**Kick-off: coolant distribution unit for liquid-cooled rack rows**

Data-centre operators are filling halls with liquid-cooled racks. They need a unit that stands in the rack row, pumps coolant through the racks and passes the heat to facility water without mixing the two. We expect to build 200 a year.

**Duty.** Remove 2,200 kW continuously. Deliver 1,300 l/min of 25% propylene glycol with 2 bar left for the racks' loop, at most 6 K warmer than the incoming facility water. The hall offers up to 2,000 l/min of water at 2 to 45 °C. Coolant must stay above the hall's dew point. No particle over 60 micron may reach the cold plates. Both loops work at up to 7 bar. Hall air reaches 30 °C.

**Availability.** The hall has two separate 400 V three-phase feeds, coming from above. Cooling must continue with one pump failed or one feed lost. Pumps and fine filters must be changeable from the front or rear aisle while the racks stay cooled; neighbours may close off both sides. Input in normal running: 22 kW at most.

**Fit.** The bay is 1,500 mm wide, 1,800 mm deep and 2,500 mm high, over everything that sticks out. Mass is 2,100 kg at most, dry. The unit must roll in over a level floor. Four DN150 pipes come from overhead, with clamp ends to DIN 32676 row B. The floor has six M16 anchors in one line at the front, 225 mm apart.

**Cost and shop.** Aim for a works cost of 60,000 euros. The maker is a sheet-metal and pipe-welding shop with a small machine shop. It has no press tools or foundry. For pipes of this bore it stocks 170 x 4 mm tube, but no 168.3 x 3.

# The design

**Heat and flow first**

I size for 2,500 kW and 1,500 l/min, which leaves a margin over the 2,200 kW and 1,300 l/min asked. At 25 l/s the glycol carries about 99 kW/K, so it cools by 25 K. With 1,800 l/min of facility water, the water warms by 20 K. If coolant leaves 5 K above the incoming water, the differences at the two ends are 5 and 10 K, a log mean of 7.2 K. That calls for 2,500 / 7.2 = 347 kW/K, which is a lot of plate.

A gasketed plate exchanger needs room to slide its plates apart and brings gaskets to replace. Bought brazed exchangers suit the cost aim better. One big block, with its ports to the front and rear, fails on depth. A 1,250 kW unit has a plate pack 335 deep. A single pack cut down to 2,200 kW would be 2 x 335 x 0.88 = 590 deep, 255 more, and would take the cabinet from 1,606 to 1,861 mm against the 1,800 allowed. I therefore take two 1,250 kW units of 150 plates side by side. Each DN100 port then passes half the coolant at 1.5 m/s.

For the pumps I compare three at half duty with two at full duty. With three, one of the two feeds must drive two pumps, and losing that feed leaves half the flow. Two 15 kW pumps, each able to carry the full flow and each with its own feed and drive, survive either loss. At 70% efficiency one gives 15,000 x 0.7 / 0.025 = 4.2 bar. If the racks get 2.5 bar, 1.7 bar remains for my own exchangers, filters and valves. One motor and drive draw about 15 / (0.92 x 0.97) = 16.8 kW. Both at full load would pass 22 kW, so full duty is a one-pump job. A check valve over each pump stops flow running back through the idle one.

**Stacking it under 2,500 mm**

Pumps are heavy and are changed from the front, so they stand low, with their axes 337 above the floor. Coolant rises from them to a header at 758, through the exchangers to a header at 1,558, then through three filters and out at the roof. The facility water side fills the rear. The filters come last, so that they also catch what the pumps and exchangers shed.

Upright filters would start at 1,778 and end at 2,282, and drawing a 490 long element upward would need 2,772. So the filters lie at 1,883 and open to the front aisle. Each has a valve on either side; with one shut, the other two pass 750 l/min each. Their elements are 50 micron.

That leaves the front, between pumps and filters, for the electrics. Below, they would stand in the drip pan; above, the ports and filters take the room. The price is wet filters above live boxes. I put a drained catch tray between them and a splash wall behind the boxes.

**Keeping coolant above the dew point**

Facility water can arrive at 2 °C. A three-way valve on the water side opens a bypass as it closes the exchangers' outlet, guided by a dew point sensor at the air inlet. The cold header, the strainer and both water stand pipes get 13 mm of closed-cell foam. With water at 45 °C, coolant returns at 45 + 5 + 25 = 75 °C, and bare steel that hot burns a hand. Glued foam can't cover the couplings and valves that are worked there, so each door and side hatch bears a hot-surface sign that calls for gloves. The plain coolant pipes and the water outlet's header and riser are bare too; they need foam or guards, which aren't in the model yet.

**Pipes that come apart where they must**

Headers, risers and filter bodies are all cut from the 170 x 4 tube in stock. Its 162 bore meets the 162.3 of the DN150 ends. One tube for all of them serves the cost aim, and a welded filter body needs no foundry. The material is 316 stainless, TIG welded. Relief valves lift at 8 bar, above the 7 bar of working pressure. Hoop stress in the plain tube is then 0.8 x 162 / (2 x 4) = 16 MPa. The large branch holes are the weaker places, closest together in the filter header, and that sum doesn't cover them; their strength is still to be worked out. Each spool is to be proved at 12 bar.

Pumps, exchangers and filters could use the same clamps as the ports. But a clamp gasket's bead sits 1.6 deep in both faces, so a pump would have to drop before it could slide out. Grooved couplings leave a 3 mm gap, and their gasket slides back along one pipe. The pump's outlet then passes straight under its check valve. The couplings also take up welding errors. The water riser joins two fixed headers, so it has a bellows with tie rods.

Each pump weighs 105 kg. I bolt it to a folded stainless sled on PTFE strips; at a friction of 0.1, about 110 N moves it. Two index plungers stop it after 250 mm, while its weight still lies over the strips. A lift table comes under it before the pins are pulled.

**Frame and skin**

The frame is mild steel tube on solid sills, sawn, drilled, MIG welded and coated. A 5 mm wall gives an M5 thread six turns, with no inserts. The exchangers stand on two 40 x 60 x 5 beams spanning 1,236. I allow 400 kg for each exchanger with its liquid and share of pipes. Each end of a beam then carries 2,000 N and the bending moment is 846 Nm. Across the screw holes about 8,300 mm³ of section modulus is left, giving 102 MPa, well under the 235 MPa yield.

At 1,850 kg, four castors of 500 kg would carry 463 kg each, with nothing spare if one lifts. I fit six. Four M20 feet take the weight once it is in place. A bent 8 mm bracket joins the front sill to the six floor anchors; upright slots let the cabinet be levelled first.

Doors, walls, roof and boxes are 2 mm steel, laser cut and folded, so 200 a year needs no press tools. One motor and drive at full load lose 16.8 - 15 = 1.8 kW to the air, and the controls add about 0.2 kW; I allow 2.4 kW. For a 15 K rise that takes 2,400 / (1.2 x 1,005 x 15) = 0.133 m³/s, in through the rear doors and out through three roof fans, each of 0.165 m³/s in free air. The bare pipes, at up to 75 °C, add heat that this sum leaves out; it must be added before two fans can be called enough.

Pumps, exchangers, valves, couplings, strainers, sensors and electrical units are bought.

**Order of assembly**

The frame is welded and coated, then gets its castors, feet, pan and tray. Next come the suction header, the exchangers, the coolant headers with check valves and filters, the return line and the water side. The refill tank and boxes follow, and the pumps slide in. After the pressure test come vessels, sensors and lagging, then walls, doors, roof, wiring and bracket.

**Check against the brief**

Heat and the 6 K limit: to be tested; the exchangers are chosen for 2,500 kW at 5 K. Flow of 1,300 l/min with 2 bar for the racks: to be tested, as exchanger and filter losses are still allowances. Water demand: 1,800 l/min of the 2,000 offered, met if the heat test holds. Dew point: to be tested. Particles: to be tested; the elements are 50 micron, but changing one opens the clean side to dirt. The filter's head has only 8 mm of plain neck, too short for a cock's 40 mm boss, so 60 mm of tube follows it, with a drain cock underneath. Coolant let in through the new element flushes that dirt out there before the outlet valve opens; whether the flush clears it is to be tested. Working pressure of 7 bar: to be tested. Hall air at 30 °C: to be tested; the drives allow 50 °C, but their air has already passed the motors.

One pump or one feed lost: the other pump runs on, and either 24 V supply, of 480 W, carries all 0.2 kW of controls; full flow from one pump is to be tested. Pumps and filters changed from the aisle: to be tested. Both come out at the front, but each pump's rear coupling must be undone 700 mm in, each filter's flushing cock lies 730 mm in from the rear, beyond the supply header, and the filters' outlet levers are worked from the rear. Someone there could open one onto an open filter at 7 bar, so the two valve levers round each filter and pump take padlocks, and are locked shut before it is opened. Input: met; one motor and drive with the controls draw 16.8 + 0.2 = 17 kW, rated 19.5 kW, against 22 kW.

Size: met, 1,335 wide over the hatch screws, 1,606 deep from bracket to rear handle, and about 2,245 high at the tank's breather, in a bay of 1,500 x 1,800 x 2,500. Mass: met at an estimated 1,850 kg, against 2,100 kg. Rolling in: met, with 1,850 / 6 = 308 kg on average on each 500 kg castor. Pipe ends, anchors and overhead feeds: met, with four DN150 row B ferrules and two feed glands at the roof, and six holes for M16 225 apart. Cost: not costed; the single size of large tube, folded sheet and bought exchangers serve it, but the parts and hours must be priced against the 60,000 euros before release.

Some weak spots stay open. The exchangers have no valves of their own, so a leak in one stops the unit, and changing it means stripping the water side. The strainers can be blown down in service, but opening one stops the flow. The buyer must be asked whether such stops are allowed; if not, the exchangers need valves and the strainers a bypass with shut-off valves. The side hatches are of little use between neighbours. Cold valves and clamps are bare and may drip into the pan; they need removable foam covers. Only the front edge is anchored, so I have to ask whether the hall calls for earthquake bracing.

design.py (build123d, millimetres) builds the pieces and their assembly, and ends with product, the parts list, where each made piece names the folder of its shop programs. Part 1 of 4:

FILE: design.py
"""Liquid-to-liquid in-row coolant distribution unit, 2,500 kW."""
from collections import namedtuple
from contextlib import contextmanager
from math import radians, sin, tan

from build123d import *


X, Y, Z = Vector(1, 0, 0), Vector(0, 1, 0), Vector(0, 0, 1)
SIDES = (-1, 1)
UP, DOWN = (Align.CENTER, Align.CENTER, Align.MIN), (Align.CENTER, Align.CENTER, Align.MAX)
CUT = Mode.SUBTRACT
FINE = {12: 1.5}
PITCH = {5: 0.8, 6: 1, 8: 1.25, 16: 2, 20: 2.5} | FINE
CLEAR = {4: 4.5, 5: 5.5, 8: 9, 10: 11, 12: 14, 16: 18, 20: 22}
PANEL_HOLE, TOOTHED_T = 7, 0.6  # for M5 screws, with play for the welded frame; the washers that earth coated panels
S235, DC01, DX51D, SS304, SS316 = "mild steel S235", "steel DC01", "galvanised steel DX51D", "stainless steel 304", "stainless steel 316"
BRONZE, ACETAL, PTFE, EPDM = "phosphor bronze", "acetal (POM)", "PTFE", "rubber EPDM"
Bore = namedtuple("Bore", "at way d deep kind", defaults=["plain"])  # kind: plain, reamed, tapped or blind (tapped)

# Cabinet
WIDTH, DEPTH, HEIGHT = 1320, 1480, 2190
BASE, TUBE, BEAM, TUBE_T = 70, 40, 60, 5  # underside of the base; sizes of the frame's tube
DECK = BASE + TUBE
SKIN, EDGE = 2, 30  # sheet of the outer panels; their rim
OPENING = WIDTH - 2 * EDGE
HATCH_Y, HATCH_W, HATCH_Z = 1020, 600, (125, 2145)
HATCH_SCREW_Y, HATCH_SCREW_Z = (755, 1285), (535, 1745)
HOOK_T, HOOK_Y = 1.5, [HATCH_Y + 200 * s for s in SIDES]
ANCHOR_W, ANCHOR_D, ANCHOR_T, ANCHOR_TOE, ANCHOR_HEEL = 1220, 110, 8, 48, 45
ANCHOR_PITCH, ANCHOR_Y, WASHER_T = 225, -58, 3
ANCHOR_SCREW_L = 30
DATUM = (ANCHOR_SCREW_L - WASHER_T - ANCHOR_T) * Z  # heights count from the hall's floor; the assembly's zero lies in it, at the floor screws' tips
ANCHOR_SLOT = 24  # upright, under the washers, so that the cabinet can be levelled
ANCHOR_X = [ANCHOR_PITCH * (i - 2.5) for i in range(6)]
CASTOR_X, CASTOR_Y, CASTOR_TRAIL = 580, (170, 730, 1290), 20
JACK_H = 35  # jack pads under the rear corners
CASTOR_HOLES, NUT_STRIP = [(30 * i, 40 * j) for i in SIDES for j in SIDES], (8, 80)

# Frame
POST_X = WIDTH / 2 - SKIN - TUBE / 2
SPAN, RUN = 2 * POST_X - TUBE, DEPTH - 2 * TUBE  # between the posts; between the sills
CORNER_Y, PANEL_POST_Y, HATCH_POST_Y = (1.5 * TUBE, DEPTH - 1.5 * TUBE), 420, HATCH_SCREW_Y[0]
TOP = HEIGHT - SKIN
BASE_RAIL_W, BEARER_Y = 140, (160, 560, 890, 1300)
FOOT_X, FOOT_Y, FOOT_H, FOOT_PLATE_T = 470, BEARER_Y[::3], 82, 15  # levelling feet, which take the weight off the castors
SIDE_RAIL_Y = (HATCH_POST_Y + CORNER_Y[1]) / 2
SIDE_RAIL_RISE = 15  # its middle, above the hatch screw
ROOF_RAIL_Y, ROOF_SCREW_X = (CORNER_Y[0], 690, CORNER_Y[1]), (-560, 0, 560)
WALL_SCREW_X, WALL_SCREW_Y = WIDTH / 2 - 18, (240, DEPTH / 2, DEPTH - 240)
LINTEL_D, LINTEL_H = 35, 15
PAN_RIM, PAN_SCREW_X, PAN_SCREW_Y = 30, 580, (450, DEPTH - 450)
FLOOR = DECK + SKIN
CATCH_Y, CATCH_Z, CATCH_L = (CORNER_Y[0] + PANEL_POST_Y) / 2, 1650, PANEL_POST_Y - CORNER_Y[0] - TUBE  # the tray over the electrical boxes
CATCH_SCREW_Y, CATCH_DRAIN = (-110, 110), Vector(593, 100)  # its drain lies beside the boxes
OUTLET_D, OUTLET_Y, OUTLETS = 20, 1390, [("Pan drain", -460), ("Relief outlet", 490), ("Relief outlet", 435)]  # through the pan, for hoses to the hall's drain

# Doors
GAP, DOOR_D, THRUST, SEAL_T = 4, 25, 2.5, 4
LIP_Y = DOOR_D + 0.7 * SEAL_T + SKIN  # the shut door squeezes the foam by 30%
DOOR_W = (OPENING - 3 * GAP) / 2
DOOR_Z = (DECK + THRUST, HEIGHT - EDGE - GAP)
DOOR_H, DOOR_MID = DOOR_Z[1] - DOOR_Z[0], sum(DOOR_Z) / 2
DOOR_X = (DOOR_W + GAP) / 2
PIVOT_X, PIVOT_Y, BLOCK_T, BUSH_D, DOOR_SWING = DOOR_W + GAP / 2 - 20, 14, 8, 10, 119
HANDLE_X, HANDLE_Z, HANDLE_W, HANDLE_H, HANDLE_D = -40, 1165, 48, 172, 14
LEVER_W, LEVER_L = 26, 136
SPINDLE = (LEVER_L - LEVER_W) / 2  # above the handle's middle
HANDLE_SCREWS = (-77, 77)
CRANK, ROD_X, ROD_Y, ROD_W, ROD_T, GUIDE_Z, CAM_T = 21, 19, 14, 12, 3, (250, 650), 4
THROW, CAM_Y, PIN_SEAT = CRANK * sin(radians(45)), ROD_Y + ROD_T + 0.5, 5.97  # the seat grips a 6 mm dowel
KEEPER_D, KEEPER_Y = 16, ROD_Y + 5.1  # set inward, so that the rod's taper draws the door onto its buffers
SCREEN_X, SCREEN_Z, SCREEN, SCREEN_HOLE = 196, 1490, (271, 213), (260, 202)
GLASS = (217, 136)
SCREEN_D, SCREEN_SEAL_T, STRAP_X, STRAP_SCREW_Y = 32, 2, 100, 80
SCREEN_SCREWS = [(i * STRAP_X, j * STRAP_SCREW_Y) for i in SIDES for j in SIDES]
CONTROL_X, CONTROL_Z = [SCREEN_X + 49 * i for i in range(-3, 4)], 1640  # holes of 22.3 to IEC 60947-5-1
VENT_Z, VENT_SLOT, VENT_PITCH, VENT_ROWS = 480, (230, 5), 10, 36
EARTH_X, EARTH_Z, FEED_EARTH_Z = 470, 700, 750  # the doors' leads; each feed's earth has a screw of its own
SIGN, SIGN_Z = (150, 100), 1850  # on every door and hatch

# Pipework: DN150 with clamp ends to DIN 32676 row B, DN100 with grooved ends to AWWA C606
Size = namedtuple("Size", "od bore end gap valve neck lever")
DN100, DN150 = Size(114.3, 102.3, 32, 3, 80, 110, 130), Size(168.3, 162.3, 28, 2, 100, 140, 180)
WALL, RIM_D, RIM, CONE, SQUEEZE = 3, 183, 2.85, 20, 0.2
BEAD_D, BEAD_R, BEAD_DEEP = 174, 2, 1.6
DISH_H, CROWN_R, KNUCKLE_R = 45, DN150.od + WALL, DN150.od / 10 + WALL  # the headers' end caps, outside
GROOVE_D, GROOVE_SEAT, GROOVE_W = 110.08, 15.88, 9.53
COUPLING_D, COUPLING_W, RING_W, RING_T, RING_SQUEEZE = 149, 50, 28, 8, 0.6  # the ring is its gasket
PIPE_D, PIPE_T = 170, 4  # the shop stocks no 168.3 x 3; this tube has its bore
BRANCH_BORE = DN100.od - 2 * WALL
BRANCH, ELBOW, PORT_ARM = 105, 152, 150  # from a pipe's axis to the end of a branch, an elbow, a valve's port
JOINT, COUPLED = DN150.end + DN150.gap, DN100.end + DN100.gap
LOCK_D, LOCK_R = 8, 21  # padlock holes in the small valves' levers and notch plates; their distance from the stem
BOSS_D, BOSS_H, BOSS_HOLE, BOSS_SPIGOT, BOSS_SPIGOT_D = 40, 30, 34, 5, 33.7
RP_D, RP_PITCH, RP_CORE, RP_DEEP = 26.44, 1.814, 24.25, 20  # ISO 7 Rp 3/4
PUMP_X, PUMP_Z, PUMP_INLET, PUMP_OUTLET, CHECK_L = 190, 337, 100, 170, 60
RISER_X, COOLANT_Y, WATER_Y = 500, 600, 1285
SUCTION_Y = COOLANT_Y + PUMP_INLET + DN100.gap + DN100.valve + BRANCH
LOW_Z = PUMP_Z + PUMP_OUTLET + CHECK_L + 2 * DN100.gap + DN100.valve + BRANCH
HX_X, HX_W, HX_H, HX_PORT_X, HX_PORT_Z, HX_NOZZLE, HX_BOLT_X = 195, 380, 960, 90, 400, 35, 50
HX_FOOT, SHIM_T = (160, 60, 10), 2  # shims of 1 to 3 set each exchanger's ports level with the headers
HX_Y, HX_L = (COOLANT_Y + WATER_Y) / 2, WATER_Y - COOLANT_Y - 2 * (BRANCH + COUPLED)
HX_Z, HIGH_Z = LOW_Z + HX_PORT_Z, LOW_Z + 2 * HX_PORT_Z
BEAM_Y, BEAM_Z = (HATCH_POST_Y, 2 * HX_Y - HATCH_POST_Y), HATCH_SCREW_Z[0] + SIDE_RAIL_RISE
FILTER_X, FILTER_Z = (-230, 0, 230), HIGH_Z + 2 * BRANCH + DN100.valve + COUPLED
PAD_T, PAD_HOLE, U_SPAN, U_D = 12, 12, 182, 10
PAD = (U_SPAN + 3 * PAD_T, 3 * PAD_T, 3)  # length, width, corners
STAND_OFF = PIPE_D / 2 + PAD_T - 2  # from a pipe's axis to what carries it; the pad gives 2
STAND_W, STAND_T, STAND_L, SADDLE_T, SADDLE_X = 60, 5, U_SPAN + 50, 10, (-155, 325)
SUPPLY_Y, FILTER_RAIL_Z = SUCTION_Y + STAND_OFF + TUBE / 2, FILTER_Z - STAND_OFF - TUBE / 2
PIPE_RAIL_Y, PIPE_RAIL_Z = (SUPPLY_Y, WATER_Y - STAND_OFF - TUBE / 2), FILTER_RAIL_Z - SADDLE_T
FILTER_L, HEAD_L, SKIRT, FUNNEL, LID_T = 440, 36, 8, (4, 7), 12  # the funnel leads the element's spigot in: wide, deep; the spigot ends clear of the neck's weld
FILTER_NECK = 60  # room for the flushing cock's boss
FILTER_END = SUPPLY_Y - BRANCH - DN100.valve - COUPLED - FILTER_NECK - HEAD_L
SPRING_WIRE, SPRING_D, SPRING_COILS, SPRING_FREE, SPRING_L = 3, 48, 3, 45, 30  # between the element and the lid, 39 N
METER_L, STRAINER_L, BELLOWS_L, SERVICE_L, LAG_T = 300, 480, 200, 55, 13
VALVE_Z, PORT_Z = FILTER_Z + ELBOW, HEIGHT + 50
SHORT_L = PORT_Z - DN150.end - VALVE_Z - DN150.valve
STRAINER_Z = PUMP_Z + ELBOW + SHORT_L + JOINT
HEADER_END = RISER_X - ELBOW
VESSEL_X, VESSEL_D, VESSEL_L, CRADLE_Y, STAND_X = (-280, 0, 280), 270, 350, 1270, 325
CRADLE_H, STAND_H = PUMP_Z - VESSEL_D / 2 - (PAD_T - 2) - FLOOR, PUMP_Z - STAND_OFF - FLOOR

# Pump sleds
RAIL_X, RAIL_Y, RAIL, SLED_T, SLED_RIM, SLED_PLAY, SLED_SCREW_DROP = 110, (70, 640), (25, 55), 4, 34, 1.5, 12
STRIP_W, STRIP_T, STRIP_SCREW_Y, STRIP_SINK = 18, 6, (-250, 0, 250), (12, 3.7)  # their holes let the strips grow by 1
SLED_Z, SLED_HALF, SLED_SCREW_Z = FLOOR + RAIL[1] + STRIP_T + SLED_T, RAIL_X + RAIL[0] / 2 + SLED_PLAY + SLED_T, FLOOR + RAIL[1] - SLED_SCREW_DROP
SLED_OUT, TRACK_W, TRACK_DEEP = 250, 8, 7  # the plungers' pins run in tracks in the rails; at their ends the pump's weight still lies over the strips
PLUNGER_Y, PLUNGER_THREAD, PLUNGER_TRAVEL = (sum(RAIL_Y) + SLED_OUT) / 2, 20, 6
SLED_TAPS = [bore for s in SIDES for bore in (Bore((s * RAIL_X, -SLED_T, SLED_SCREW_Z - SLED_Z), Y, 8, SLED_T, "tapped"),
                                              Bore((s * SLED_HALF, PLUNGER_Y - RAIL_Y[0], SLED_SCREW_Z - SLED_Z), -s * X, 12, SLED_T, "tapped"))]
GRIP_D, GRIP_W, GRIP_REACH, GRIP_R = 12, 120, 46, 18
PUMP_BOLTS, PLUG_AT = [(75 * i, y) for i in SIDES for y in (-420, -180)], Vector(0, -240, 185)

# Each pipe: from, to, branches and bosses as (place along it, the way they point)
PIPES = {
    "Suction header": (-HEADER_END, HEADER_END, [(s * PUMP_X, -Y) for s in SIDES],
                       [(x, Y) for x in VESSEL_X] + [(-80, Z), (80, Z), (0, -Z)]),
    "Discharge header": (-380, 380, [(s * PUMP_X, -Z) for s in SIDES] + [(s * (HX_X + HX_PORT_X), Y) for s in SIDES],
                         [(-80, Z), (0, Z), (80, Z), (0, -Z)]),
    "Filter header": (-380, 380, [(x, Z) for x in FILTER_X] + [(s * (HX_X + HX_PORT_X), Y) for s in SIDES], []),
    "Supply header": (-315, HEADER_END, [(x, -Y) for x in FILTER_X], [(-115, Z), (115, Z)]),
    "Water inlet header": (PORT_ARM + JOINT - RISER_X, RISER_X - PORT_ARM - JOINT,
                           [(s * (HX_X - HX_PORT_X), -Y) for s in SIDES], [(-220, Z), (0, Z), (220, Z)]),
    "Water outlet header": (-190, HEADER_END, [(s * (HX_X - HX_PORT_X), -Y) for s in SIDES], [(220, Z), (220, -Z)]),
    "Filter body": (FILTER_END - FILTER_L - COOLANT_Y, FILTER_END - COOLANT_Y, [(0, -Z)], [(-245, -Z), (-245, Z)]),
    "Return pipe": (0, VALVE_Z - STRAINER_Z - STRAINER_L - DN150.gap - METER_L - JOINT, [], []),
    "Water riser": (0, HIGH_Z - PORT_ARM - JOINT - LOW_Z - ELBOW - BELLOWS_L, [], []),
    "Stand pipe": (0, VALVE_Z - HIGH_Z - PORT_ARM - JOINT, [], []),
    "Short pipe": (0, SHORT_L, [], []),
}

# Refill tank; its cap and breather stand on the roof
FILLER_X, FILLER_Y, BREATHER_X, CAP_D, CAP_H, CAP_Z = -483, 200, -570, 110, 26, HEIGHT + 10
TANK, TANK_T, TANK_Y, TANK_Z = 200, 3, (100, 380), 2030
TANK_X = -SPAN / 2 + TANK_T + TANK / 2
NECK_D, NECK_BORE, NECK_PITCH, NECK_THREAD = 80, 70, 2, 22
TANK_SCREW_Y, REFILL_Y, REFILL_Z, REFILL_SCREWS = (120, 240, 360), 240, 1860, (-45, 45)
HOSE_D, HOSE_R, HOSE_LOOP = 18, 55, Vector(-550, REFILL_Y, 1755)  # hose on the fittings' tails of 12; its bend under the refill pump

# Electrical boxes and fans
PANEL_T, PANEL_H, PANEL_Z, PANEL_SCREW_Z = 3, 740, 1150, (-300, 0, 300)
PANEL_Y = PANEL_POST_Y - TUBE / 2 - PANEL_T
BOX_X, BOX_W, BOX_H, BOX_D, FASCIA = (-385, 0, 385), 356, 680, 240, 112  # the covers pass between the open doors
BOX_SCREWS = [(150 * i, z) for i in SIDES for z in (-210, 290)]
COVER_SCREWS = [(150 * i, z) for i in SIDES for z in (FASCIA - 12 - BOX_H / 2, BOX_H / 2 - 18)]
COVER_TOP, COVER_FOOT, COVER_RIM, KEYHOLE_D, KEYHOLE_L = BOX_H / 2 + 0.7 * SEAL_T + SKIN, 78 - BOX_H / 2, 18, 12, 10
ISOLATOR_AT, ISOLATOR_D, ISOLATOR_L, ISOLATOR_T = Vector(100, -BOX_D, 42 - BOX_H / 2), 54, 52, 4
ISOLATOR_SCREWS = [(24 * i, 24 * j) for i in SIDES for j in SIDES]
DRIVE_Z, DRIVE_SCREWS = -50, [(65 * i, 165 * j) for i in SIDES for j in SIDES]
DIN_Z, DIN_SCREW_X = (240, -50), (-140, 140)  # EN 60715 rail, 35 x 7.5
GLAND_Y, FEED_X, NETWORK_X, FEED_Y = 80, 370, 115, 450
Gland = namedtuple("Gland", "d hole flats high thread bore")
ROOF_GLAND, BOX_GLAND = Gland(32, 32.5, 36, 35, 9, 21), Gland(40, 40.5, 53, 46, 14, 32)
Fan = namedtuple("Fan", "side high bore hub holes")
ROOF_FAN = Fan(172, 51, 146, 60, [(81 * s, 0) for s in SIDES])
BOX_FAN = Fan(120, 25, 115.6, 42, [(52.5 * i, 52.5 * j) for i in SIDES for j in SIDES])
FAN_X, FAN_Y, FAN_FLANGE, BOX_FAN_AT = (-230, 0, 230), 220, 4, (-100, -120)  # the roof fans draw air from the rear doors past motors and boxes; two suffice


def frame(at=(0, 0, 0), z=Z, x=None):
    return Plane(Vector(at), x_dir=x, z_dir=z).location


def rod(d, length, at=(0, 0, 0), way=Z, mode=Mode.ADD):
    with Locations(frame(at, way)):
        Cylinder(d / 2, length, align=UP, mode=mode)


def block(size, at=(0, 0, 0), align=Align.CENTER, mode=Mode.ADD):
    with Locations(Vector(at)):
        Box(*size, align=align, mode=mode)


def hexagon(flats, length, at=(0, 0, 0), way=Z, mode=Mode.ADD):
    section = Face(Wire.make_polygon([(flats / 3 ** 0.5 * X).rotate(Axis.Z, 60 * i) for i in range(6)]))
    add(frame(at, way) * Solid.extrude(section, length * Z), mode=mode)


def turned(*profile):
    """A round piece from its outline, (radius, z)."""
    with BuildPart() as piece:
        with BuildSketch(Plane.XZ):
            Polygon(*profile, align=None)
        revolve(axis=Axis.Z)
    return piece.part


def folded(plane, outside, t, r, length):
    """Sheet that is bent square along an outer line which turns left, centred on the plane."""
    points = [Vector(p) for p in outside]
    with BuildPart() as sheet:
        with BuildSketch(plane):
            with BuildLine():
                start = points[0]
                for before, corner, after in zip(points, points[1:], points[2:]):
                    ends = [corner + (p - corner).normalized() * (r + t) for p in (before, after)]
                    Line(start, ends[0])
                    start = RadiusArc(*ends, -r - t) @ 1
                Line(start, points[-1])
                offset(amount=t, side=Side.LEFT)
            make_face()
        extrude(amount=length / 2, both=True)
    return sheet.part


def tray(w, h, deep, t=SKIN, r=SKIN):
    """A panel with its outer face on z = 0 and four rims folded down; two of them close the corners."""
    bend = r + t
    with BuildPart() as panel:
        add(folded(Plane.XZ, [(w / 2, -deep), (w / 2, 0), (-w / 2, 0), (-w / 2, -deep)], t, r, h - 2 * bend))
        add(folded(Plane.YZ, [(h / 2, -deep), (h / 2, 0), (-h / 2, 0), (-h / 2, -deep)], t, r, w - 2 * bend))
        for s in SIDES:
            block((w, t, deep - bend), (0, s * (h - t) / 2, -deep), UP)
            block((t, h - 2 * t - 1, deep - bend), (s * (w - t) / 2, 0, -deep), UP)
    return panel.part


def grille(fan):
    """Slots of 5 over a fan's mouth, and its screw holes."""
    r = fan.bore / 2 - 1
    with BuildSketch(mode=Mode.PRIVATE) as slots:
        for y in range(-8 * int(r / 8 - 0.5), int(r - 4), 8):
            with Locations((0, y)):
                Rectangle(2 * round((r ** 2 - y ** 2) ** 0.5), 5)
        with Locations(fan.holes):
            Circle(CLEAR[4] / 2)
    return slots.sketch


def drill(bores):
    for at, way, d, deep, kind in bores:
        rod(d, deep, at, way, CUT)
        if kind == "blind":
            rod(d - PITCH[d], deep + 3 * PITCH[d], at, way, CUT)


# ---------------------------------------------------------------- Frame

Bar = namedtuple("Bar", "axis w h wall length bores", defaults=[()])
HALF = TUBE / 2
POST_L, POST_Z = TOP - TUBE - DECK, (TOP - TUBE + DECK) / 2
RAIL_MID = sum(RAIL_Y) / 2
BASE_RAIL_X = (WIDTH - BASE_RAIL_W) / 2


def base_rail(s):
    return Bar("Y", TUBE, BASE_RAIL_W, TUBE_T, RUN, [
        *[Bore((s * (CASTOR_X - BASE_RAIL_X) + i, y + j - DEPTH / 2, -HALF), Z, CLEAR[8], TUBE_T) for y in CASTOR_Y for i, j in CASTOR_HOLES],
        *[Bore((s * (WALL_SCREW_X - BASE_RAIL_X), y - DEPTH / 2, HALF), -Z, 5, TUBE_T, "tapped") for y in WALL_SCREW_Y[::2]],
        *[Bore((s * (PAN_SCREW_X - BASE_RAIL_X), y - DEPTH / 2, HALF), -Z, 5, TUBE_T, "tapped") for y in PAN_SCREW_Y]])


# Sawn and drilled stock; w and h lie along the next two axes
BARS = {
    "Sill": Bar("X", TUBE, TUBE, 0, WIDTH, [
        *[Bore((x, -HALF, 0), Y, 16, 22, "blind") for x in ANCHOR_X],
        *[Bore((s * PIVOT_X, PIVOT_Y - HALF, HALF), -Z, 6, 14, "blind") for s in SIDES],
        Bore((HANDLE_X - ROD_X, KEEPER_Y - HALF, HALF), -Z, KEEPER_D, TUBE)]),
    "Lintel": Bar("X", LINTEL_D, LINTEL_H, 0, SPAN, [
        *[Bore((s * PIVOT_X, PIVOT_Y + LINTEL_D / 2 - TUBE, -LINTEL_H / 2), Z, 6, LINTEL_H, "tapped") for s in SIDES],
        Bore((HANDLE_X + ROD_X, KEEPER_Y + LINTEL_D / 2 - TUBE, -LINTEL_H / 2), Z, KEEPER_D, LINTEL_H)]),
    "Left base rail": base_rail(-1),
    "Right base rail": base_rail(1),
    "Nut strip": Bar("Y", *NUT_STRIP, 0, RUN, [
        Bore((i, y + j - DEPTH / 2, -NUT_STRIP[0] / 2), Z, 8, NUT_STRIP[0], "tapped") for y in CASTOR_Y for i, j in CASTOR_HOLES]),
    "Bearer": Bar("X", 2 * TUBE, TUBE, TUBE_T, WIDTH - 2 * BASE_RAIL_W, [Bore((s * FOOT_X, 0, -HALF), Z, CLEAR[20], TUBE_T) for s in SIDES]),
    "Foot plate": Bar("X", 60, FOOT_PLATE_T, 0, 80, [Bore((0, 0, -FOOT_PLATE_T / 2), Z, 20, FOOT_PLATE_T, "tapped")]),
    "Jack pad": Bar("Y", JACK_H, 60, 0, 100),
    "Corner post": Bar("Z", TUBE, TUBE, TUBE_T, POST_L, [Bore((-HALF, 0, z - POST_Z), X, 5, TUBE_T, "tapped") for z in (EARTH_Z, FEED_EARTH_Z)]),

    "Panel post": Bar("Z", TUBE, TUBE, TUBE_T, POST_L, [Bore((0, -HALF, PANEL_Z + z - POST_Z), Y, 5, TUBE_T, "tapped") for z in PANEL_SCREW_Z]),
    "Hatch post": Bar("Z", TUBE, TUBE, TUBE_T, POST_L, [Bore((HALF, 0, z - POST_Z), -X, 5, TUBE_T, "tapped") for z in HATCH_SCREW_Z]),
    "Top rail": Bar("Y", TUBE, TUBE, TUBE_T, RUN, [
        *[Bore((POST_X - WALL_SCREW_X, y - DEPTH / 2, HALF), -Z, 5, TUBE_T, "tapped") for y in WALL_SCREW_Y],
        *[Bore((HALF, y - DEPTH / 2, 0), -X, 5, TUBE_T, "tapped") for y in TANK_SCREW_Y]]),

    "Roof rail": Bar("X", TUBE, BEAM, TUBE_T, SPAN, [Bore((x, 0, BEAM / 2), -Z, 5, TUBE_T, "tapped") for x in ROOF_SCREW_X]),
    "Side rail": Bar("Y", BEAM, TUBE, TUBE_T, CORNER_Y[1] - HATCH_POST_Y - TUBE, [
        Bore((s * HALF, HATCH_SCREW_Y[1] - SIDE_RAIL_Y, -SIDE_RAIL_RISE), -s * X, 5, TUBE_T, "tapped") for s in SIDES]),
    "Tray rail": Bar("Y", TUBE, TUBE, TUBE_T, CATCH_L, [Bore((0, y, HALF), -Z, 5, TUBE_T, "tapped") for y in CATCH_SCREW_Y]),
    "Beam": Bar("X", TUBE, BEAM, TUBE_T, SPAN, [  # the screws' heads pass the lower wall
        Bore((i * HX_X + j * HX_BOLT_X, 0, s * BEAM / 2), -s * Z, d, TUBE_T) for i in SIDES for j in SIDES for s, d in [(1, CLEAR[10]), (-1, 18)]]),
    "Pipe rail": Bar("X", TUBE, TUBE, TUBE_T, SPAN, [Bore((i * RISER_X + j * U_SPAN / 2, -HALF, 0), Y, CLEAR[10], TUBE) for i in SIDES for j in SIDES]),
    "Filter rail": Bar("X", TUBE, TUBE, TUBE_T, SPAN, [Bore((x + s * U_SPAN / 2, 0, HALF), -Z, CLEAR[10], TUBE) for x in FILTER_X for s in SIDES]),
    "Saddle": Bar("Y", SADDLE_T, STAND_W, 0, STAND_L, [Bore((0, s * U_SPAN / 2, SADDLE_T / 2), -Z, CLEAR[10], SADDLE_T) for s in SIDES]),
    "Header stand": Bar("Y", STAND_H, STAND_W, STAND_T, STAND_L, [Bore((0, s * U_SPAN / 2, STAND_H / 2), -Z, CLEAR[10], STAND_T) for s in SIDES]),
    "Cradle": Bar("X", TUBE, CRADLE_H, 3, 2 * VESSEL_X[-1] + PAD[0]),
    "Pump rail": Bar("Y", RAIL[1], RAIL[0], 0, RAIL_Y[1] - RAIL_Y[0], [  # tapped at both ends, so that it fits either side
        *[Bore((0, y, RAIL[1] / 2), -Z, 5, 16, "blind") for y in STRIP_SCREW_Y],
        *[Bore((0, y - RAIL_MID, RAIL[1] / 2 - SLED_SCREW_DROP), way, *size) for y, way in zip(RAIL_Y, (Y, -Y)) for size in [(8, 24, "blind"), (8.5, 10)]]]),
    "Slide strip": Bar("Y", STRIP_T, STRIP_W, 0, RAIL_Y[1] - RAIL_Y[0] - 20, [
        Bore((0, y, STRIP_T / 2), -Z, *size) for y in STRIP_SCREW_Y for size in [(PANEL_HOLE, STRIP_T), STRIP_SINK]]),
}
CORNER = 1.5  # outer radius of a hollow section, in walls


def make_bar(name):
    axis, w, h, wall, length, bores = BARS[name]
    with BuildPart() as bar:
        with BuildSketch({"X": Plane.YZ, "Y": Plane.ZX, "Z": Plane.XY}[axis]):
            if wall:
                RectangleRounded(w, h, CORNER * wall)
                RectangleRounded(w - 2 * wall, h - 2 * wall, (CORNER - 1) * wall, mode=CUT)
            else:
                Rectangle(w, h)
        extrude(amount=length / 2, both=True)
        drill(bores)
    return bar.part


def make_anchor_bracket():
    with BuildPart() as bracket:
        add(folded(Plane.YZ, [(-ANCHOR_D, 0), (0, 0), (0, DECK)], ANCHOR_T, 10, ANCHOR_W - 2 * ANCHOR_T))
        with BuildSketch(Plane.XZ):
            with Locations([(x, BASE + HALF) for x in ANCHOR_X]):
                SlotOverall(ANCHOR_SLOT, CLEAR[16], rotation=90)
        extrude(amount=ANCHOR_T, mode=CUT)
        for x in ANCHOR_X:  # M16 floor anchors
            rod(CLEAR[16], ANCHOR_T, (x, ANCHOR_Y, 0), Z, CUT)
    return bracket.part


def make_gusset():
    with BuildPart() as gusset:
        with BuildSketch(Plane.YZ) as outline:
            Polygon((-ANCHOR_D, 0), (0, 0), (0, DECK), (-ANCHOR_HEEL, DECK), (-ANCHOR_D, ANCHOR_TOE), align=None)
            fillet(outline.vertices().sort_by_distance((0, 0, 0))[0], ANCHOR_T + 10)
            fillet(outline.vertices().filter_by_position(Axis.X, -ANCHOR_D, -ANCHOR_HEEL).sort_by(Axis.Y)[1:], 8)
        extrude(amount=ANCHOR_T / 2, both=True)
    return gusset.part


# ---------------------------------------------------------------- Outer panels

WALL_Z = (DECK + HEIGHT) / 2


def make_side_wall(s):
    with BuildPart() as wall:
        add(frame(-EDGE / 2 * Z, s * X, s * Y) * tray(DEPTH, HEIGHT - DECK + EDGE, EDGE))
        split(bisect_by=Plane.XY.offset(DECK - WALL_Z))  # no rim below
        with BuildSketch(Plane.YZ):
            with Locations((HATCH_Y - DEPTH / 2, sum(HATCH_Z) / 2 - WALL_Z)):
                RectangleRounded(HATCH_W - 120, HATCH_Z[1] - HATCH_Z[0] - 80, 20)
            with Locations([(y - DEPTH / 2, z - WALL_Z) for y in HATCH_SCREW_Y for z in HATCH_SCREW_Z]):
                Circle(CLEAR[8] / 2)
        extrude(amount=SKIN, both=True, mode=CUT)
        for y in WALL_SCREW_Y:
            rod(PANEL_HOLE, HEIGHT, (s * (WALL_SCREW_X - WIDTH / 2), y - DEPTH / 2, -HEIGHT / 2), Z, CUT)
    return wall.part


def make_wall_foot():
    with BuildPart() as foot:
        add(folded(Plane.XZ, [(-26, 0), (0, 0), (0, 30)], SKIN, SKIN, 100))
        rod(PANEL_HOLE, SKIN, (WALL_SCREW_X + SKIN - WIDTH / 2) * X, Z, CUT)
    return foot.part


def make_hatch():
    with BuildPart() as hatch:
        with BuildSketch():
            with Locations((0, sum(HATCH_Z) / 2)):
                RectangleRounded(HATCH_W, HATCH_Z[1] - HATCH_Z[0], 3)
            with Locations([(y - HATCH_Y, z) for y in HATCH_SCREW_Y for z in HATCH_SCREW_Z]):
                Circle(PANEL_HOLE / 2, mode=CUT)
        extrude(amount=SKIN)
    return hatch.part


def make_hatch_hook():
    """It hangs over the upper side rail, and carries the hatch while its screws are out"""
    reach = SKIN + TUBE + 2 + HOOK_T
    return folded(Plane.XZ, [(0, -20), (0, 0), (-reach, 0), (-reach, -14)], HOOK_T, HOOK_T, 40)


def make_hot_sign():
    """Its printed symbols are left out"""
    with BuildPart() as sign:
        with BuildSketch():
            RectangleRounded(*SIGN, 5)
        extrude(amount=0.5)
    return sign.part


PORTS = [(-RISER_X, SUCTION_Y), (RISER_X, SUPPLY_Y), (-RISER_X, WATER_Y), (RISER_X, WATER_Y)]


def make_roof():
    with BuildPart() as roof:
        add(folded(Plane.YZ, [(DEPTH, -EDGE), (DEPTH, 0), (0, 0), (0, -EDGE)], SKIN, SKIN, OPENING - 2))
        with BuildSketch():
            with Locations(PORTS):
                Circle(RIM_D / 2 + 3)
            with Locations([(x, y) for x in ROOF_SCREW_X for y in ROOF_RAIL_Y]):
                Circle(PANEL_HOLE / 2)
            with Locations([(x, FEED_Y) for x in (-FEED_X, NETWORK_X, FEED_X)]):
                Circle(ROOF_GLAND.hole / 2)
            with Locations((FILLER_X, FILLER_Y)):
                Circle(NECK_D / 2 + 4)
            with Locations((BREATHER_X, FILLER_Y)):
                Circle(BOSS_D / 2)
            with Locations([(x, FAN_Y) for x in FAN_X]):
                add(grille(ROOF_FAN))
        extrude(amount=-SKIN, mode=CUT)
    return roof.part


# ---------------------------------------------------------------- Doors


def make_door(s, front):
    """The door on side s, about the middle of its face; the left one carries the latch."""
    def place(x, z):
        return x - s * DOOR_X, z - DOOR_MID

    with BuildPart() as door:
        add(Plane.XZ * tray(DOOR_W, DOOR_H, DOOR_D))
        with BuildSketch(Plane.XZ):
            if s < 0:
                with Locations(place(HANDLE_X, HANDLE_Z)):
                    RectangleRounded(LEVER_W - 1, LEVER_L + 1, 2)
                    with Locations([(0, z) for z in HANDLE_SCREWS]):
                        Circle(CLEAR[5] / 2)
            elif front:
                with Locations(place(SCREEN_X, SCREEN_Z)):
                    RectangleRounded(*SCREEN_HOLE, 1)
                with Locations([place(x, CONTROL_Z) for x in CONTROL_X]):
                    Circle(22.3 / 2)
            if not front:
                with Locations((0, VENT_Z - DOOR_MID)), GridLocations(VENT_SLOT[0] + 20, VENT_PITCH, 2, VENT_ROWS):
                    Rectangle(*VENT_SLOT)
        extrude(amount=-SKIN, mode=CUT)
        rod(BUSH_D + 0.5, DOOR_H, (s * (PIVOT_X - DOOR_X), PIVOT_Y, -DOOR_H / 2), Z, CUT)
        if s < 0:
            for end in SIDES:
                block((ROD_W + 0.8, ROD_T + 0.8, 4 * SKIN), (HANDLE_X + end * ROD_X + DOOR_X, ROD_Y + ROD_T / 2, end * DOOR_H / 2), mode=CUT)
    return door.part


def make_door_lip():
    """Reaches behind the left door, which so holds the right one shut"""
    return folded(Plane.XY, [(0, 10), (0, LIP_Y), (-15, LIP_Y)], SKIN, SKIN, DOOR_H - 12)


def make_seal(length):
    with BuildPart() as seal:
        Box(8, SEAL_T, length)
    return seal.part


def make_door_seal():
    return make_seal(DOOR_H - 12)


def make_stiffener():
    """A channel welded inside each door, with a hole for the earth stud"""
    with BuildPart() as channel:
        add(folded(Plane.XY, [(-25, 20), (-25, 0), (25, 0), (25, 20)], SKIN, SKIN, DOOR_H - 200))
        rod(6, SKIN, (EARTH_Z - DOOR_MID) * Z, Y, CUT)
    return channel.part


def make_hinge_block():
    with BuildPart() as plate:
        with BuildSketch():
            RectangleRounded(30, 20, 2)
            Circle(BUSH_D / 2, mode=CUT)
        extrude(amount=BLOCK_T)
    return plate.part


BUSH, BUSH_LEAD = (8.1, BUSH_D + 0.05, 16, SKIN + BLOCK_T), 0.4  # bore, seat, collar, length


def make_hinge_bush():
    bore, seat, collar, length = BUSH
    return turned((bore / 2, -THRUST), (collar / 2, -THRUST), (collar / 2, 0), (seat / 2, 0), (seat / 2, length - BUSH_LEAD),
                  (seat / 2 - BUSH_LEAD, length), (bore / 2, length))


def make_cam():
    with BuildPart() as cam:
        with BuildSketch():
            SlotCenterToCenter(2 * CRANK, 20, rotation=45)
            Rectangle(8.2, 8.2, mode=CUT)
            with Locations([(s * THROW, s * THROW) for s in SIDES]):
                Circle(PIN_SEAT / 2, mode=CUT)
        extrude(amount=CAM_T)
    return cam.part


def make_latch_rod(length):
    """From the slot that the cam's pin runs in, to the tip"""
    with BuildPart() as latch:
        with BuildSketch():
            Polygon((-ROD_W / 2, 0), (ROD_W / 2, 0), (ROD_W / 2, length - 8), (2, length), (-2, length), (-ROD_W / 2, length - 8), align=None)
            RectangleRounded(22, 18, 3)
            SlotCenterToCenter(9, 6.3, mode=CUT)
        extrude(amount=ROD_T)
    return latch.part


def make_rod_guide():
    with BuildPart() as guide:
        add(folded(Plane.YZ, [(0, 18), (0, 0), (DOOR_D - SKIN, 0)], SKIN, SKIN, 24))
        block((ROD_W + 0.8, ROD_T + 0.8, 3 * SKIN), (0, ROD_Y + ROD_T / 2 - SKIN, 0), mode=CUT)
    return guide.part


# The swing handle, about its spindle, with the door's face on z = 0
LEVER_PIN = (0, 8, HANDLE_D - 3)


def make_handle_dish():
    with BuildPart() as dish:
        with BuildSketch(Plane.XY.shift_origin((0, -SPINDLE, 0))):
            RectangleRounded(HANDLE_W, HANDLE_H, 3)
        with BuildSketch(Plane.XY.shift_origin((0, -SPINDLE, 0)).offset(HANDLE_D)):
            RectangleRounded(HANDLE_W - 14, HANDLE_H - 20, 2)
        loft()
        block((LEVER_W - 2, LEVER_L, 8), (0, -SPINDLE, 0), DOWN)
        with BuildSketch(Plane.XY.shift_origin((0, -SPINDLE, 0)).offset(HANDLE_D)):
            SlotOverall(LEVER_L + 1, LEVER_W + 1, rotation=90)
        extrude(amount=-6, mode=CUT)
        rod(LEVER_W + 3, 12, (0, 0, HANDLE_D - 12), Z, CUT)
        rod(14.2, 20, (0, 0, 2), -Z, CUT)
        for z in HANDLE_SCREWS:
            rod(5, 9, (0, z - SPINDLE, 0), Z, CUT)
    return dish.part


def make_handle_spindle():
    with BuildPart() as spindle:
        rod(LEVER_W, 2, (0, 0, 2))
        rod(14, CAM_Y + 2, (0, 0, 2), -Z)
        block((8, 8, CAM_T - 0.02), (0, 0, -CAM_Y), DOWN)
        block((6, 5, 8), (0, LEVER_PIN[1], 4), UP)
        rod(3, 16, Vector(LEVER_PIN) - 8 * X, X)
        rod(5, 14, (0, 0, -CAM_Y - CAM_T), Z, CUT)
    return spindle.part


def make_handle_lever():
    with BuildPart() as lever:
        with BuildSketch(Plane.XY.shift_origin((0, -SPINDLE, 0)).offset(HANDLE_D - 5.8)):
            SlotOverall(LEVER_L, LEVER_W, rotation=90)
        extrude(amount=7)
        fillet(lever.edges().group_by(Axis.Z)[-1], 1)
        rod(11, 1, (0, -2 * SPINDLE + 6, HANDLE_D + 1))
        block((1.5, 6, 4), (0, -2 * SPINDLE + 6, HANDLE_D + 2), mode=CUT)
        block((6.4, 14, 10), (0, LEVER_PIN[1], HANDLE_D), DOWN, CUT)
        rod(3.1, 17, Vector(LEVER_PIN) - 8.5 * X, X, CUT)
    return lever.part


# ---------------------------------------------------------------- Door controls, with the door's face on z = 0


def make_screen_seal():
    """It lies in the bezel's back; the straps squeeze it by 30%"""
    with BuildPart() as seal:
        with BuildSketch(Plane.XY.offset(0.7 * SCREEN_SEAL_T)):
            RectangleRounded(SCREEN[0] - 2, SCREEN[1] - 2, 5)
            Rectangle(*SCREEN_HOLE, mode=CUT)
        extrude(amount=-SCREEN_SEAL_T)
    return seal.part


def make_screen_bezel():
    with BuildPart() as screen:
        with BuildSketch():
            RectangleRounded(*SCREEN, 6)
        extrude(amount=7)
        chamfer(screen.edges().group_by(Axis.Z)[-1], 1.5)
        add(make_screen_seal(), mode=CUT)
        block((SCREEN_HOLE[0] - 2, SCREEN_HOLE[1] - 2, SCREEN_D), align=DOWN)
        block((GLASS[0] + 2.4, GLASS[1] + 2.4, 1), (0, 0, 7), DOWN, CUT)
        for x, y in SCREEN_SCREWS:
            rod(4, 12, (x, y, -SCREEN_D), Z, CUT)
    return screen.part


def make_screen_glass():
    with BuildPart() as glass:
        Box(*GLASS, 0.8, align=UP)
    return glass.part


def make_screen_strap():
    """Screwed to the screen's back, it stands on the door and draws the bezel against it"""
    w, back = SCREEN[1] / 2 + 6, -SCREEN_D - SKIN
    with BuildPart() as strap:
        add(folded(Plane.YZ, [(-w, -SKIN), (-w, back), (w, back), (w, -SKIN)], SKIN, SKIN, 24))
        for s in SIDES:
            rod(CLEAR[4], SKIN, (0, s * STRAP_SCREW_Y, back), Z, CUT)
    return strap.part


def make_control(bezel, rise, pocket=0):
    """Bezel, M22 barrel and terminals of a 22 mm control."""
    with BuildPart() as control:
        rod(bezel, rise)
        chamfer(control.edges().group_by(Axis.Z)[-1], 1.5)
        rod(22, 16, way=-Z)
        block((14, 16, 28), (0, 0, -16), DOWN)
        if pocket:
            rod(pocket, 7, (0, 0, rise), -Z, CUT)
    return control.part


def make_control_nut():
    with BuildPart() as nut:
        with BuildSketch():
            Circle(14.5)
            Circle(11, mode=CUT)
            with PolarLocations(15, 6):
                Circle(1.5, mode=CUT)
        extrude(amount=5)
    return nut.part


def make_buzzer():
    with BuildPart() as buzzer:
        add(make_control(30, 10))
        rod(22, 14)
        block((10, 3, 8), (0, 0, 14), mode=CUT)
    return buzzer.part


def make_key():
    with BuildPart() as key:
        rod(21.8, 11, (0, 0, 9))
        block((2, 8, 8), (0, 0, 20), UP)
        with BuildSketch(Plane.YZ):
            with Locations((0, 37)):
                Circle(12)
            with Locations((-22, 40)):  # the spare key hangs from it
                Circle(11)
            with Locations((-40, 40)):
                Rectangle(22, 7)
            with Locations((0, 42)):
                Circle(2.5, mode=CUT)
        extrude(amount=1, both=True)
    return key.part


def make_mushroom():
    with BuildPart() as head:
        rod(38, 16, (0, 0, 34))
        fillet(head.edges().group_by(Axis.Z)[-1], 7)
        rod(21.8, 16, (0, 0, 18))
        rod(20, 0.6, (0, 0, 50), -Z, CUT)
    return head.part


def make_lens():
    with BuildPart() as lens:
        rod(28, 12, (0, 0, 6))
        rod(21, 20, (0, 0, 6))
        fillet(lens.edges().group_by(Axis.Z)[-1], 3)
        rod(18, 5, (0, 0, 6), -Z)
    return lens.part


# ---------------------------------------------------------------- Pipework


def make_pipe(name):
    start, end, branches, bosses = PIPES[name]
    with BuildPart() as pipe:
        rod(PIPE_D, end - start, start * X, X)
        rod(PIPE_D - 2 * PIPE_T, end - start, start * X, X, CUT)
        for x, way in branches:
            rod(BRANCH_BORE, PIPE_D, x * X, way, CUT)
        for x, way in bosses:
            rod(BOSS_HOLE, PIPE_D, x * X, way, CUT)
    return pipe.part


SADDLE_D = PIPE_D + 0.2


def make_branch():
    """Sits on a pipe that lies along x."""
    with BuildPart() as branch:
        rod(DN100.od, BRANCH)
        rod(BRANCH_BORE, BRANCH, mode=CUT)
        rod(SADDLE_D, PIPE_D, -PIPE_D / 2 * X, X, CUT)
    return branch.part


def make_ferrule(length=DN150.end, bore=DN150.bore):
    """DIN 32676 clamp end: its face lies on z = 0."""
    cone = RIM + (RIM_D - DN150.od) / 2 * tan(radians(CONE))
    with BuildPart() as ferrule:
        with BuildSketch(Plane.XZ):
            Polygon((bore / 2, 0), (RIM_D / 2, 0), (RIM_D / 2, RIM), (DN150.od / 2, cone), (DN150.od / 2, length), (bore / 2, length), align=None)
            with Locations((BEAD_D / 2, BEAD_DEEP - BEAD_R)):
                Circle(BEAD_R, mode=CUT)
        revolve(axis=Axis.Z)
    return ferrule.part


def groove(at, way):
    """AWWA C606 cut groove, behind the pipe end that lies at this place and looks this way."""
    add(frame(Vector(at) - GROOVE_SEAT * way, -way) * make_washer(GROOVE_D, DN100.od + 2, GROOVE_W), mode=CUT)


def make_grooved_end():
    with BuildPart() as end:
        rod(DN100.od, DN100.end)
        rod(DN100.bore, DN100.end, mode=CUT)
        groove((0, 0, 0), -Z)
    return end.part

def make_filter_head():
    big, small, seat = PIPE_D / 2, DN100.od / 2, BRANCH_BORE / 2
    return turned((big - PIPE_T, 0), (big, 0), (big, HEAD_L - SKIRT), (small, HEAD_L - SKIRT), (small, HEAD_L),
                  (seat, HEAD_L), (seat, SKIRT + FUNNEL[1]), (seat + FUNNEL[0], SKIRT), (big - PIPE_T, SKIRT))


def make_filter_neck():
    """Has the head's bore, so that no step holds dirt back from the flushing cock."""
    with BuildPart() as neck:
        rod(DN100.od, FILTER_NECK)
        rod(BRANCH_BORE, FILTER_NECK, mode=CUT)
        rod(BOSS_HOLE, DN100.od, FILTER_NECK / 2 * Z, Y, CUT)
    return neck.part


def make_boss():
    spigot = BOSS_SPIGOT_D / 2
    return turned((RP_CORE / 2, -BOSS_SPIGOT), (spigot, -BOSS_SPIGOT), (spigot, 0), (BOSS_D / 2, 0), (BOSS_D / 2, BOSS_H),
                  (RP_D / 2, BOSS_H), (RP_D / 2, BOSS_H - RP_DEEP), (RP_CORE / 2, BOSS_H - RP_DEEP))


def make_clamp_gasket():
    with BuildPart() as gasket:
        with BuildSketch(Plane.XZ):
            with Locations((DN150.bore / 2 + 0.2, 0)):
                Rectangle((RIM_D - DN150.bore) / 2 - 0.2, DN150.gap + 2 * SQUEEZE, align=(Align.MIN, Align.CENTER))
            with Locations((BEAD_D / 2, 0)):
                SlotOverall(DN150.gap + 2 * BEAD_DEEP + SQUEEZE, 2 * BEAD_R - 0.2, rotation=90)
        revolve(axis=Axis.Z)
    return gasket.part


def mirrored(*half):
    """A ring from the upper half of its section."""
    return turned(*half, *[(r, -z) for r, z in reversed(half)])

def make_clamp():
    """One half of a two-bolt clamp, toward +x, with its half of each bolt"""
    lip, root, outer = DN150.od / 2 + 2, RIM_D / 2 + 1.5, RIM_D / 2 + 7
    flank = [(r, DN150.gap / 2 + RIM + (RIM_D / 2 - r) * tan(radians(CONE))) for r in (root, lip)]
    with BuildPart() as clamp:
        add(mirrored(*flank, (lip, 10), (outer - 3, 10), (outer, 6)))
        split(bisect_by=Plane.YZ.offset(2))
        for s in SIDES:
            block((12, 16, 18), (8, s * (outer + 5), 0))
            rod(8, 14, s * (outer + 6) * Y, X)
            hexagon(13, 6, (14, s * (outer + 6), 0), X)
    return clamp.part


def make_coupling_gasket():
    """Its lips grip both pipe ends. Slid back onto one of them, it lets the other pass sideways."""
    lip = DN100.od / 2 - RING_SQUEEZE
    return mirrored((lip + RING_T / 2, RING_W / 4), (lip, RING_W / 4), (lip, RING_W / 2), (lip + RING_T, RING_W / 2))


def make_coupling():
    """One half, toward +x. Its keys bear on the grooves' shoulders, and let the ends close up and tilt. It has its half of each bolt"""
    pipe, key, edge = DN100.od / 2, DN100.gap / 2 + GROOVE_SEAT, COUPLING_W / 2
    with BuildPart() as coupling:
        add(mirrored((pipe + RING_T - 2 * RING_SQUEEZE, RING_W / 2), (pipe + 0.5, RING_W / 2), (pipe + 0.5, key), (GROOVE_D / 2, key),
                     (GROOVE_D / 2, edge), (pipe + 8, edge), (COUPLING_D / 2, RING_W / 2)))
        split(bisect_by=Plane.YZ)
        for s in SIDES:
            block((22, 34, 26), (11, s * 83, 0))
            hexagon(18, 10, (22, s * 86, 0), X)
    return coupling.part


def nozzle(at, way):
    """A clamp end of a bought unit, with its face at this place."""
    add(frame(at, -way) * make_ferrule())


LEG, LEG_ROOT = (X - Z).normalized(), (STRAINER_L - 100) * Z  # of the Y strainer
SOCKETS = {"Pump casing": [(Vector(110, 0, 112 * s), X) for s in SIDES], "Return strainer": [(LEG_ROOT + 335 * LEG, LEG)],
           "Water strainer": [(-420 * Z, -Z)], "Service valve": [(SERVICE_L * Z, Z)]}


def sockets(name, long=22):
    """The Rp 3/4 sockets of a bought unit."""
    for at, way in SOCKETS[name]:
        rod(BOSS_D, long, at, -way)
        rod(RP_D, RP_DEEP, at, -way, CUT)
        rod(RP_CORE, long + 25, at, -way, CUT)


def make_elbow():
    """Starts along +z and ends along +x."""
    with BuildPart() as elbow:
        with BuildSketch():
            Circle(DN150.od / 2)
            Circle(DN150.bore / 2, mode=CUT)
        revolve(axis=Axis(ELBOW * X, Y), revolution_arc=90)
    return elbow.part


def make_weld_cap():
    """A dished end to DIN 28011."""
    with BuildPart() as cap:
        with BuildSketch(Plane.XZ) as outline:
            with Locations((0, DISH_H - CROWN_R)):
                Circle(CROWN_R)
            Rectangle(DN150.od / 2, DISH_H, align=Align.MIN, mode=Mode.INTERSECT)
            fillet(outline.vertices().group_by(Axis.X)[-1].sort_by(Axis.Y)[-1], KNUCKLE_R)
        revolve(axis=Axis.Z)
        offset(amount=-WALL, openings=cap.faces().sort_by(Axis.Z)[0])
    return cap.part


def make_valve_body(dn):
    """Its weld end lies on z = 0 and its stem points along +x; the small one has a grooved end. Its rubber seat is drawn as part of it"""
    middle = dn.valve / 2 * Z
    with BuildPart() as body:
        rod(dn.od, dn.valve)
        rod(dn.od + 44, 28, middle - 14 * Z)
        rod(28, dn.neck, middle, X)
        rod(56, 4, middle + (dn.neck - 4) * X, X)  # notch plate
        if dn is DN100:
            groove(2 * middle, Z)
            for way in (-Z, Y):  # a padlock holds the lever open or shut
                rod(LOCK_D, 4, middle + (dn.neck - 4) * X + LOCK_R * way, X, CUT)
        rod(dn.bore, dn.valve, mode=CUT)
        rod(12.2, dn.neck + dn.od / 2 + 8, middle - (dn.od / 2 + 8) * X, X, CUT)
    return body.part


def make_valve_disc(dn):
    """Disc, stem and lever, drawn open."""
    middle = dn.valve / 2 * Z
    with BuildPart() as disc:
        rod(dn.bore - 0.2, 3, middle - 1.5 * Y, Y)
        rod(12, dn.neck + dn.od / 2 + 10, middle - (dn.od / 2 + 8) * X, X)
        rod(20, 10, middle + dn.neck * X, X)
        block((8, 20, dn.lever), middle + (dn.neck + 6) * X, DOWN)
        if dn is DN100:
            rod(LOCK_D, 8, middle + (dn.neck + 2) * X - LOCK_R * Z, X, CUT)
    return disc.part


def make_check_valve():
    with BuildPart() as valve:
        rod(DN100.od, CHECK_L)
        groove((0, 0, 0), -Z)
        groove(CHECK_L * Z, Z)
        rod(DN100.bore, CHECK_L, mode=CUT)  # its sprung flaps are left out
    return valve.part


def make_bellows():
    """Its tie rods bear the thrust of the pressure; their nuts set its length to suit the welded spools."""
    with BuildPart() as bellows:
        rod(DN150.od, BELLOWS_L)
        for i in range(-3, 4):
            rod(194, 8, (BELLOWS_L / 2 - 4 + 14 * i) * Z)
        for z in (30, BELLOWS_L - 30):
            rod(200, 16, (z - 8) * Z)
            block((60, 290, 16), z * Z)
            for s in SIDES:
                hexagon(24, 42, (0, 125 * s, z - 21))
        for s in SIDES:
            rod(16, BELLOWS_L - 8, (0, 125 * s, 4))
        rod(DN150.bore, BELLOWS_L, mode=CUT)
    return bellows.part


def make_flow_meter():
    with BuildPart() as meter:
        nozzle((0, 0, 0), -Z)
        nozzle(METER_L * Z, Z)
        rod(DN150.od, METER_L - 40, 20 * Z)
        rod(210, METER_L - 140, 70 * Z)
        rod(50, 130, METER_L / 2 * Z, X)
        block((70, 110, 120), (165, 0, METER_L / 2))
        rod(DN150.bore, METER_L, mode=CUT)
    return meter.part


def make_y_strainer():
    with BuildPart() as strainer:
        rod(DN150.od, STRAINER_L - 40, 20 * Z)
        rod(150, 300, LEG_ROOT, LEG)
        rod(180, 20, LEG_ROOT + 300 * LEG, LEG)
        nozzle((0, 0, 0), -Z)
        nozzle(STRAINER_L * Z, Z)
        sockets("Return strainer")
        rod(DN150.bore, STRAINER_L, mode=CUT)
        rod(140, 295, LEG_ROOT, LEG, CUT)  # its screen is left out
    return strainer.part


BASKET_D, BASKET_L = 200, 380


def make_angle_strainer():
    with BuildPart() as strainer:
        rod(BASKET_D, BASKET_L + 90, 90 * Z, -Z)
        rod(BASKET_D + 24, 24, -BASKET_L * Z, -Z)
        for way in (Z, X):
            rod(DN150.od, PORT_ARM - 20, way=way)
            nozzle(PORT_ARM * way, way)
        sockets("Water strainer")
        rod(BASKET_D - 8, BASKET_L + 80, 84 * Z, -Z, CUT)  # its basket is left out
        for way in (Z, X):
            rod(DN150.bore, PORT_ARM, way=way, mode=CUT)
    return strainer.part


def make_lagging(d, length, holes=()):
    """Half a shell of foam, above a pipe that lies along x."""
    with BuildPart() as shell:
        rod(d + 2 * LAG_T, length, -length / 2 * X, X)
        rod(d + 0.2, length, -length / 2 * X, X, CUT)
        split(bisect_by=Plane.XY)
        for x, way, size in holes:
            rod(size + 0.4, d, x * X, way, CUT)
    return shell.part


def make_header_lagging(upper):
    start, end, branches, bosses = PIPES["Water inlet header"]
    return make_lagging(PIPE_D, end - start, [(*at, DN100.od) for at in branches] + [(*at, BOSS_D) for at in bosses if upper])


PIPE_LAG_L, BASKET_LAG_L = 240, 288


def make_control_valve():
    """Ports: -z from the exchangers, -x the bypass, +z out."""
    with BuildPart() as valve:
        rod(232, 190, 95 * Y, -Y)
        for way in (Z, -Z, -X):
            rod(DN150.od, PORT_ARM - 20, way=way)
            nozzle(PORT_ARM * way, way)
        rod(216, 170, 85 * Y, -Y, CUT)
        for way in (Z, -Z, -X):
            rod(150, PORT_ARM - 20, way=way, mode=CUT)
        rod(20.2, 20, -80 * Y, -Y, CUT)
    return valve.part


def make_control_shoe():
    """Drawn over the bypass; a quarter turn takes it over the exchangers' port."""
    with BuildPart() as shoe:
        with BuildSketch(Plane.XZ):
            Circle(107.9)
            Circle(102, mode=CUT)
            Polygon((0, 0), (-150, 150), (-150, -150), align=None, mode=Mode.INTERSECT)
        extrude(amount=84.9, both=True)
        rod(215.8, 6, -78.9 * Y, -Y)
        rod(20, 36, -84 * Y, -Y)
    return shoe.part


def make_actuator():
    with BuildPart() as actuator:
        block((110, 110, 170), (0, -165, -30))
        fillet(actuator.edges().filter_by(Axis.Y), 16)
        rod(60, 15, -95 * Y, -Y)
        rod(20.2, 26, -95 * Y, -Y, CUT)
    return actuator.part


def make_exchanger(hand):
    """Coolant ports on the front, water ports on the back; each side's channels are one duct"""
    pack, foot = HX_L - 2 * HX_NOZZLE, BEAM_Z + BEAM / 2 + SHIM_T - HX_Z
    with BuildPart() as exchanger:
        with BuildSketch(Plane.XZ):
            RectangleRounded(HX_W - 6, HX_H - 6, 67)
        extrude(amount=pack / 2, both=True)
        with BuildSketch(*[Plane.XZ.offset(s * (pack / 2 - 5) - 5) for s in SIDES]):
            RectangleRounded(HX_W, HX_H, 70)
        extrude(amount=10)
        for s in SIDES:
            block((HX_FOOT[0], 20, -foot - HX_H / 2 + 20), (0, s * (pack / 2 - 10), foot), UP)
            block(HX_FOOT, (0, s * (pack / 2 + 10), foot), UP)
            for j in SIDES:
                rod(CLEAR[12], HX_FOOT[2], (j * HX_BOLT_X, s * (BEAM_Y[1] - HX_Y), foot), Z, CUT)
                port = Vector(-s * hand * HX_PORT_X, s * HX_L / 2, j * HX_PORT_Z)
                rod(DN100.od, HX_NOZZLE + 5, port, -s * Y)
                groove(port, s * Y)
                rod(DN100.bore, HX_L - 55, port, -s * Y, CUT)
            block((DN100.od, pack - 50, 2 * HX_PORT_Z), (-s * HX_PORT_X, 0, 0), mode=CUT)
    return exchanger.part


def make_shim():
    with BuildPart() as shim:
        with BuildSketch():
            RectangleRounded(HX_FOOT[0], TUBE - 10, 2)
            with GridLocations(2 * HX_BOLT_X, 0, 2, 1):
                Circle(CLEAR[12] / 2, mode=CUT)
        extrude(amount=SHIM_T)
    return shim.part


def make_pump_casing():
    with BuildPart() as casing:
        rod(270, 134, 67 * Y, -Y)
        fillet(casing.edges(), 14)
        sockets("Pump casing", 80)  # drain and vent
        for reach, way in [(PUMP_OUTLET, Z), (PUMP_INLET, Y)]:
            rod(DN100.od, reach, way=way)
            groove(reach * way, way)
            rod(DN100.bore, reach, way=way, mode=CUT)
        rod(250, 114, 57 * Y, -Y, CUT)
        rod(30.2, 70, way=-Y, mode=CUT)
    return casing.part


PLUG_BASE, PLUG_H = (46, 76, 12), 90


def make_motor_plug():
    with BuildPart() as plug:  # its contacts and locking clip are left out
        block((56, 86, PLUG_H - 20), align=UP)
        fillet(plug.edges().group_by(Axis.Z)[-1], 8)
        hexagon(30, PLUG_H)
        block(PLUG_BASE, align=UP, mode=CUT)
    return plug.part
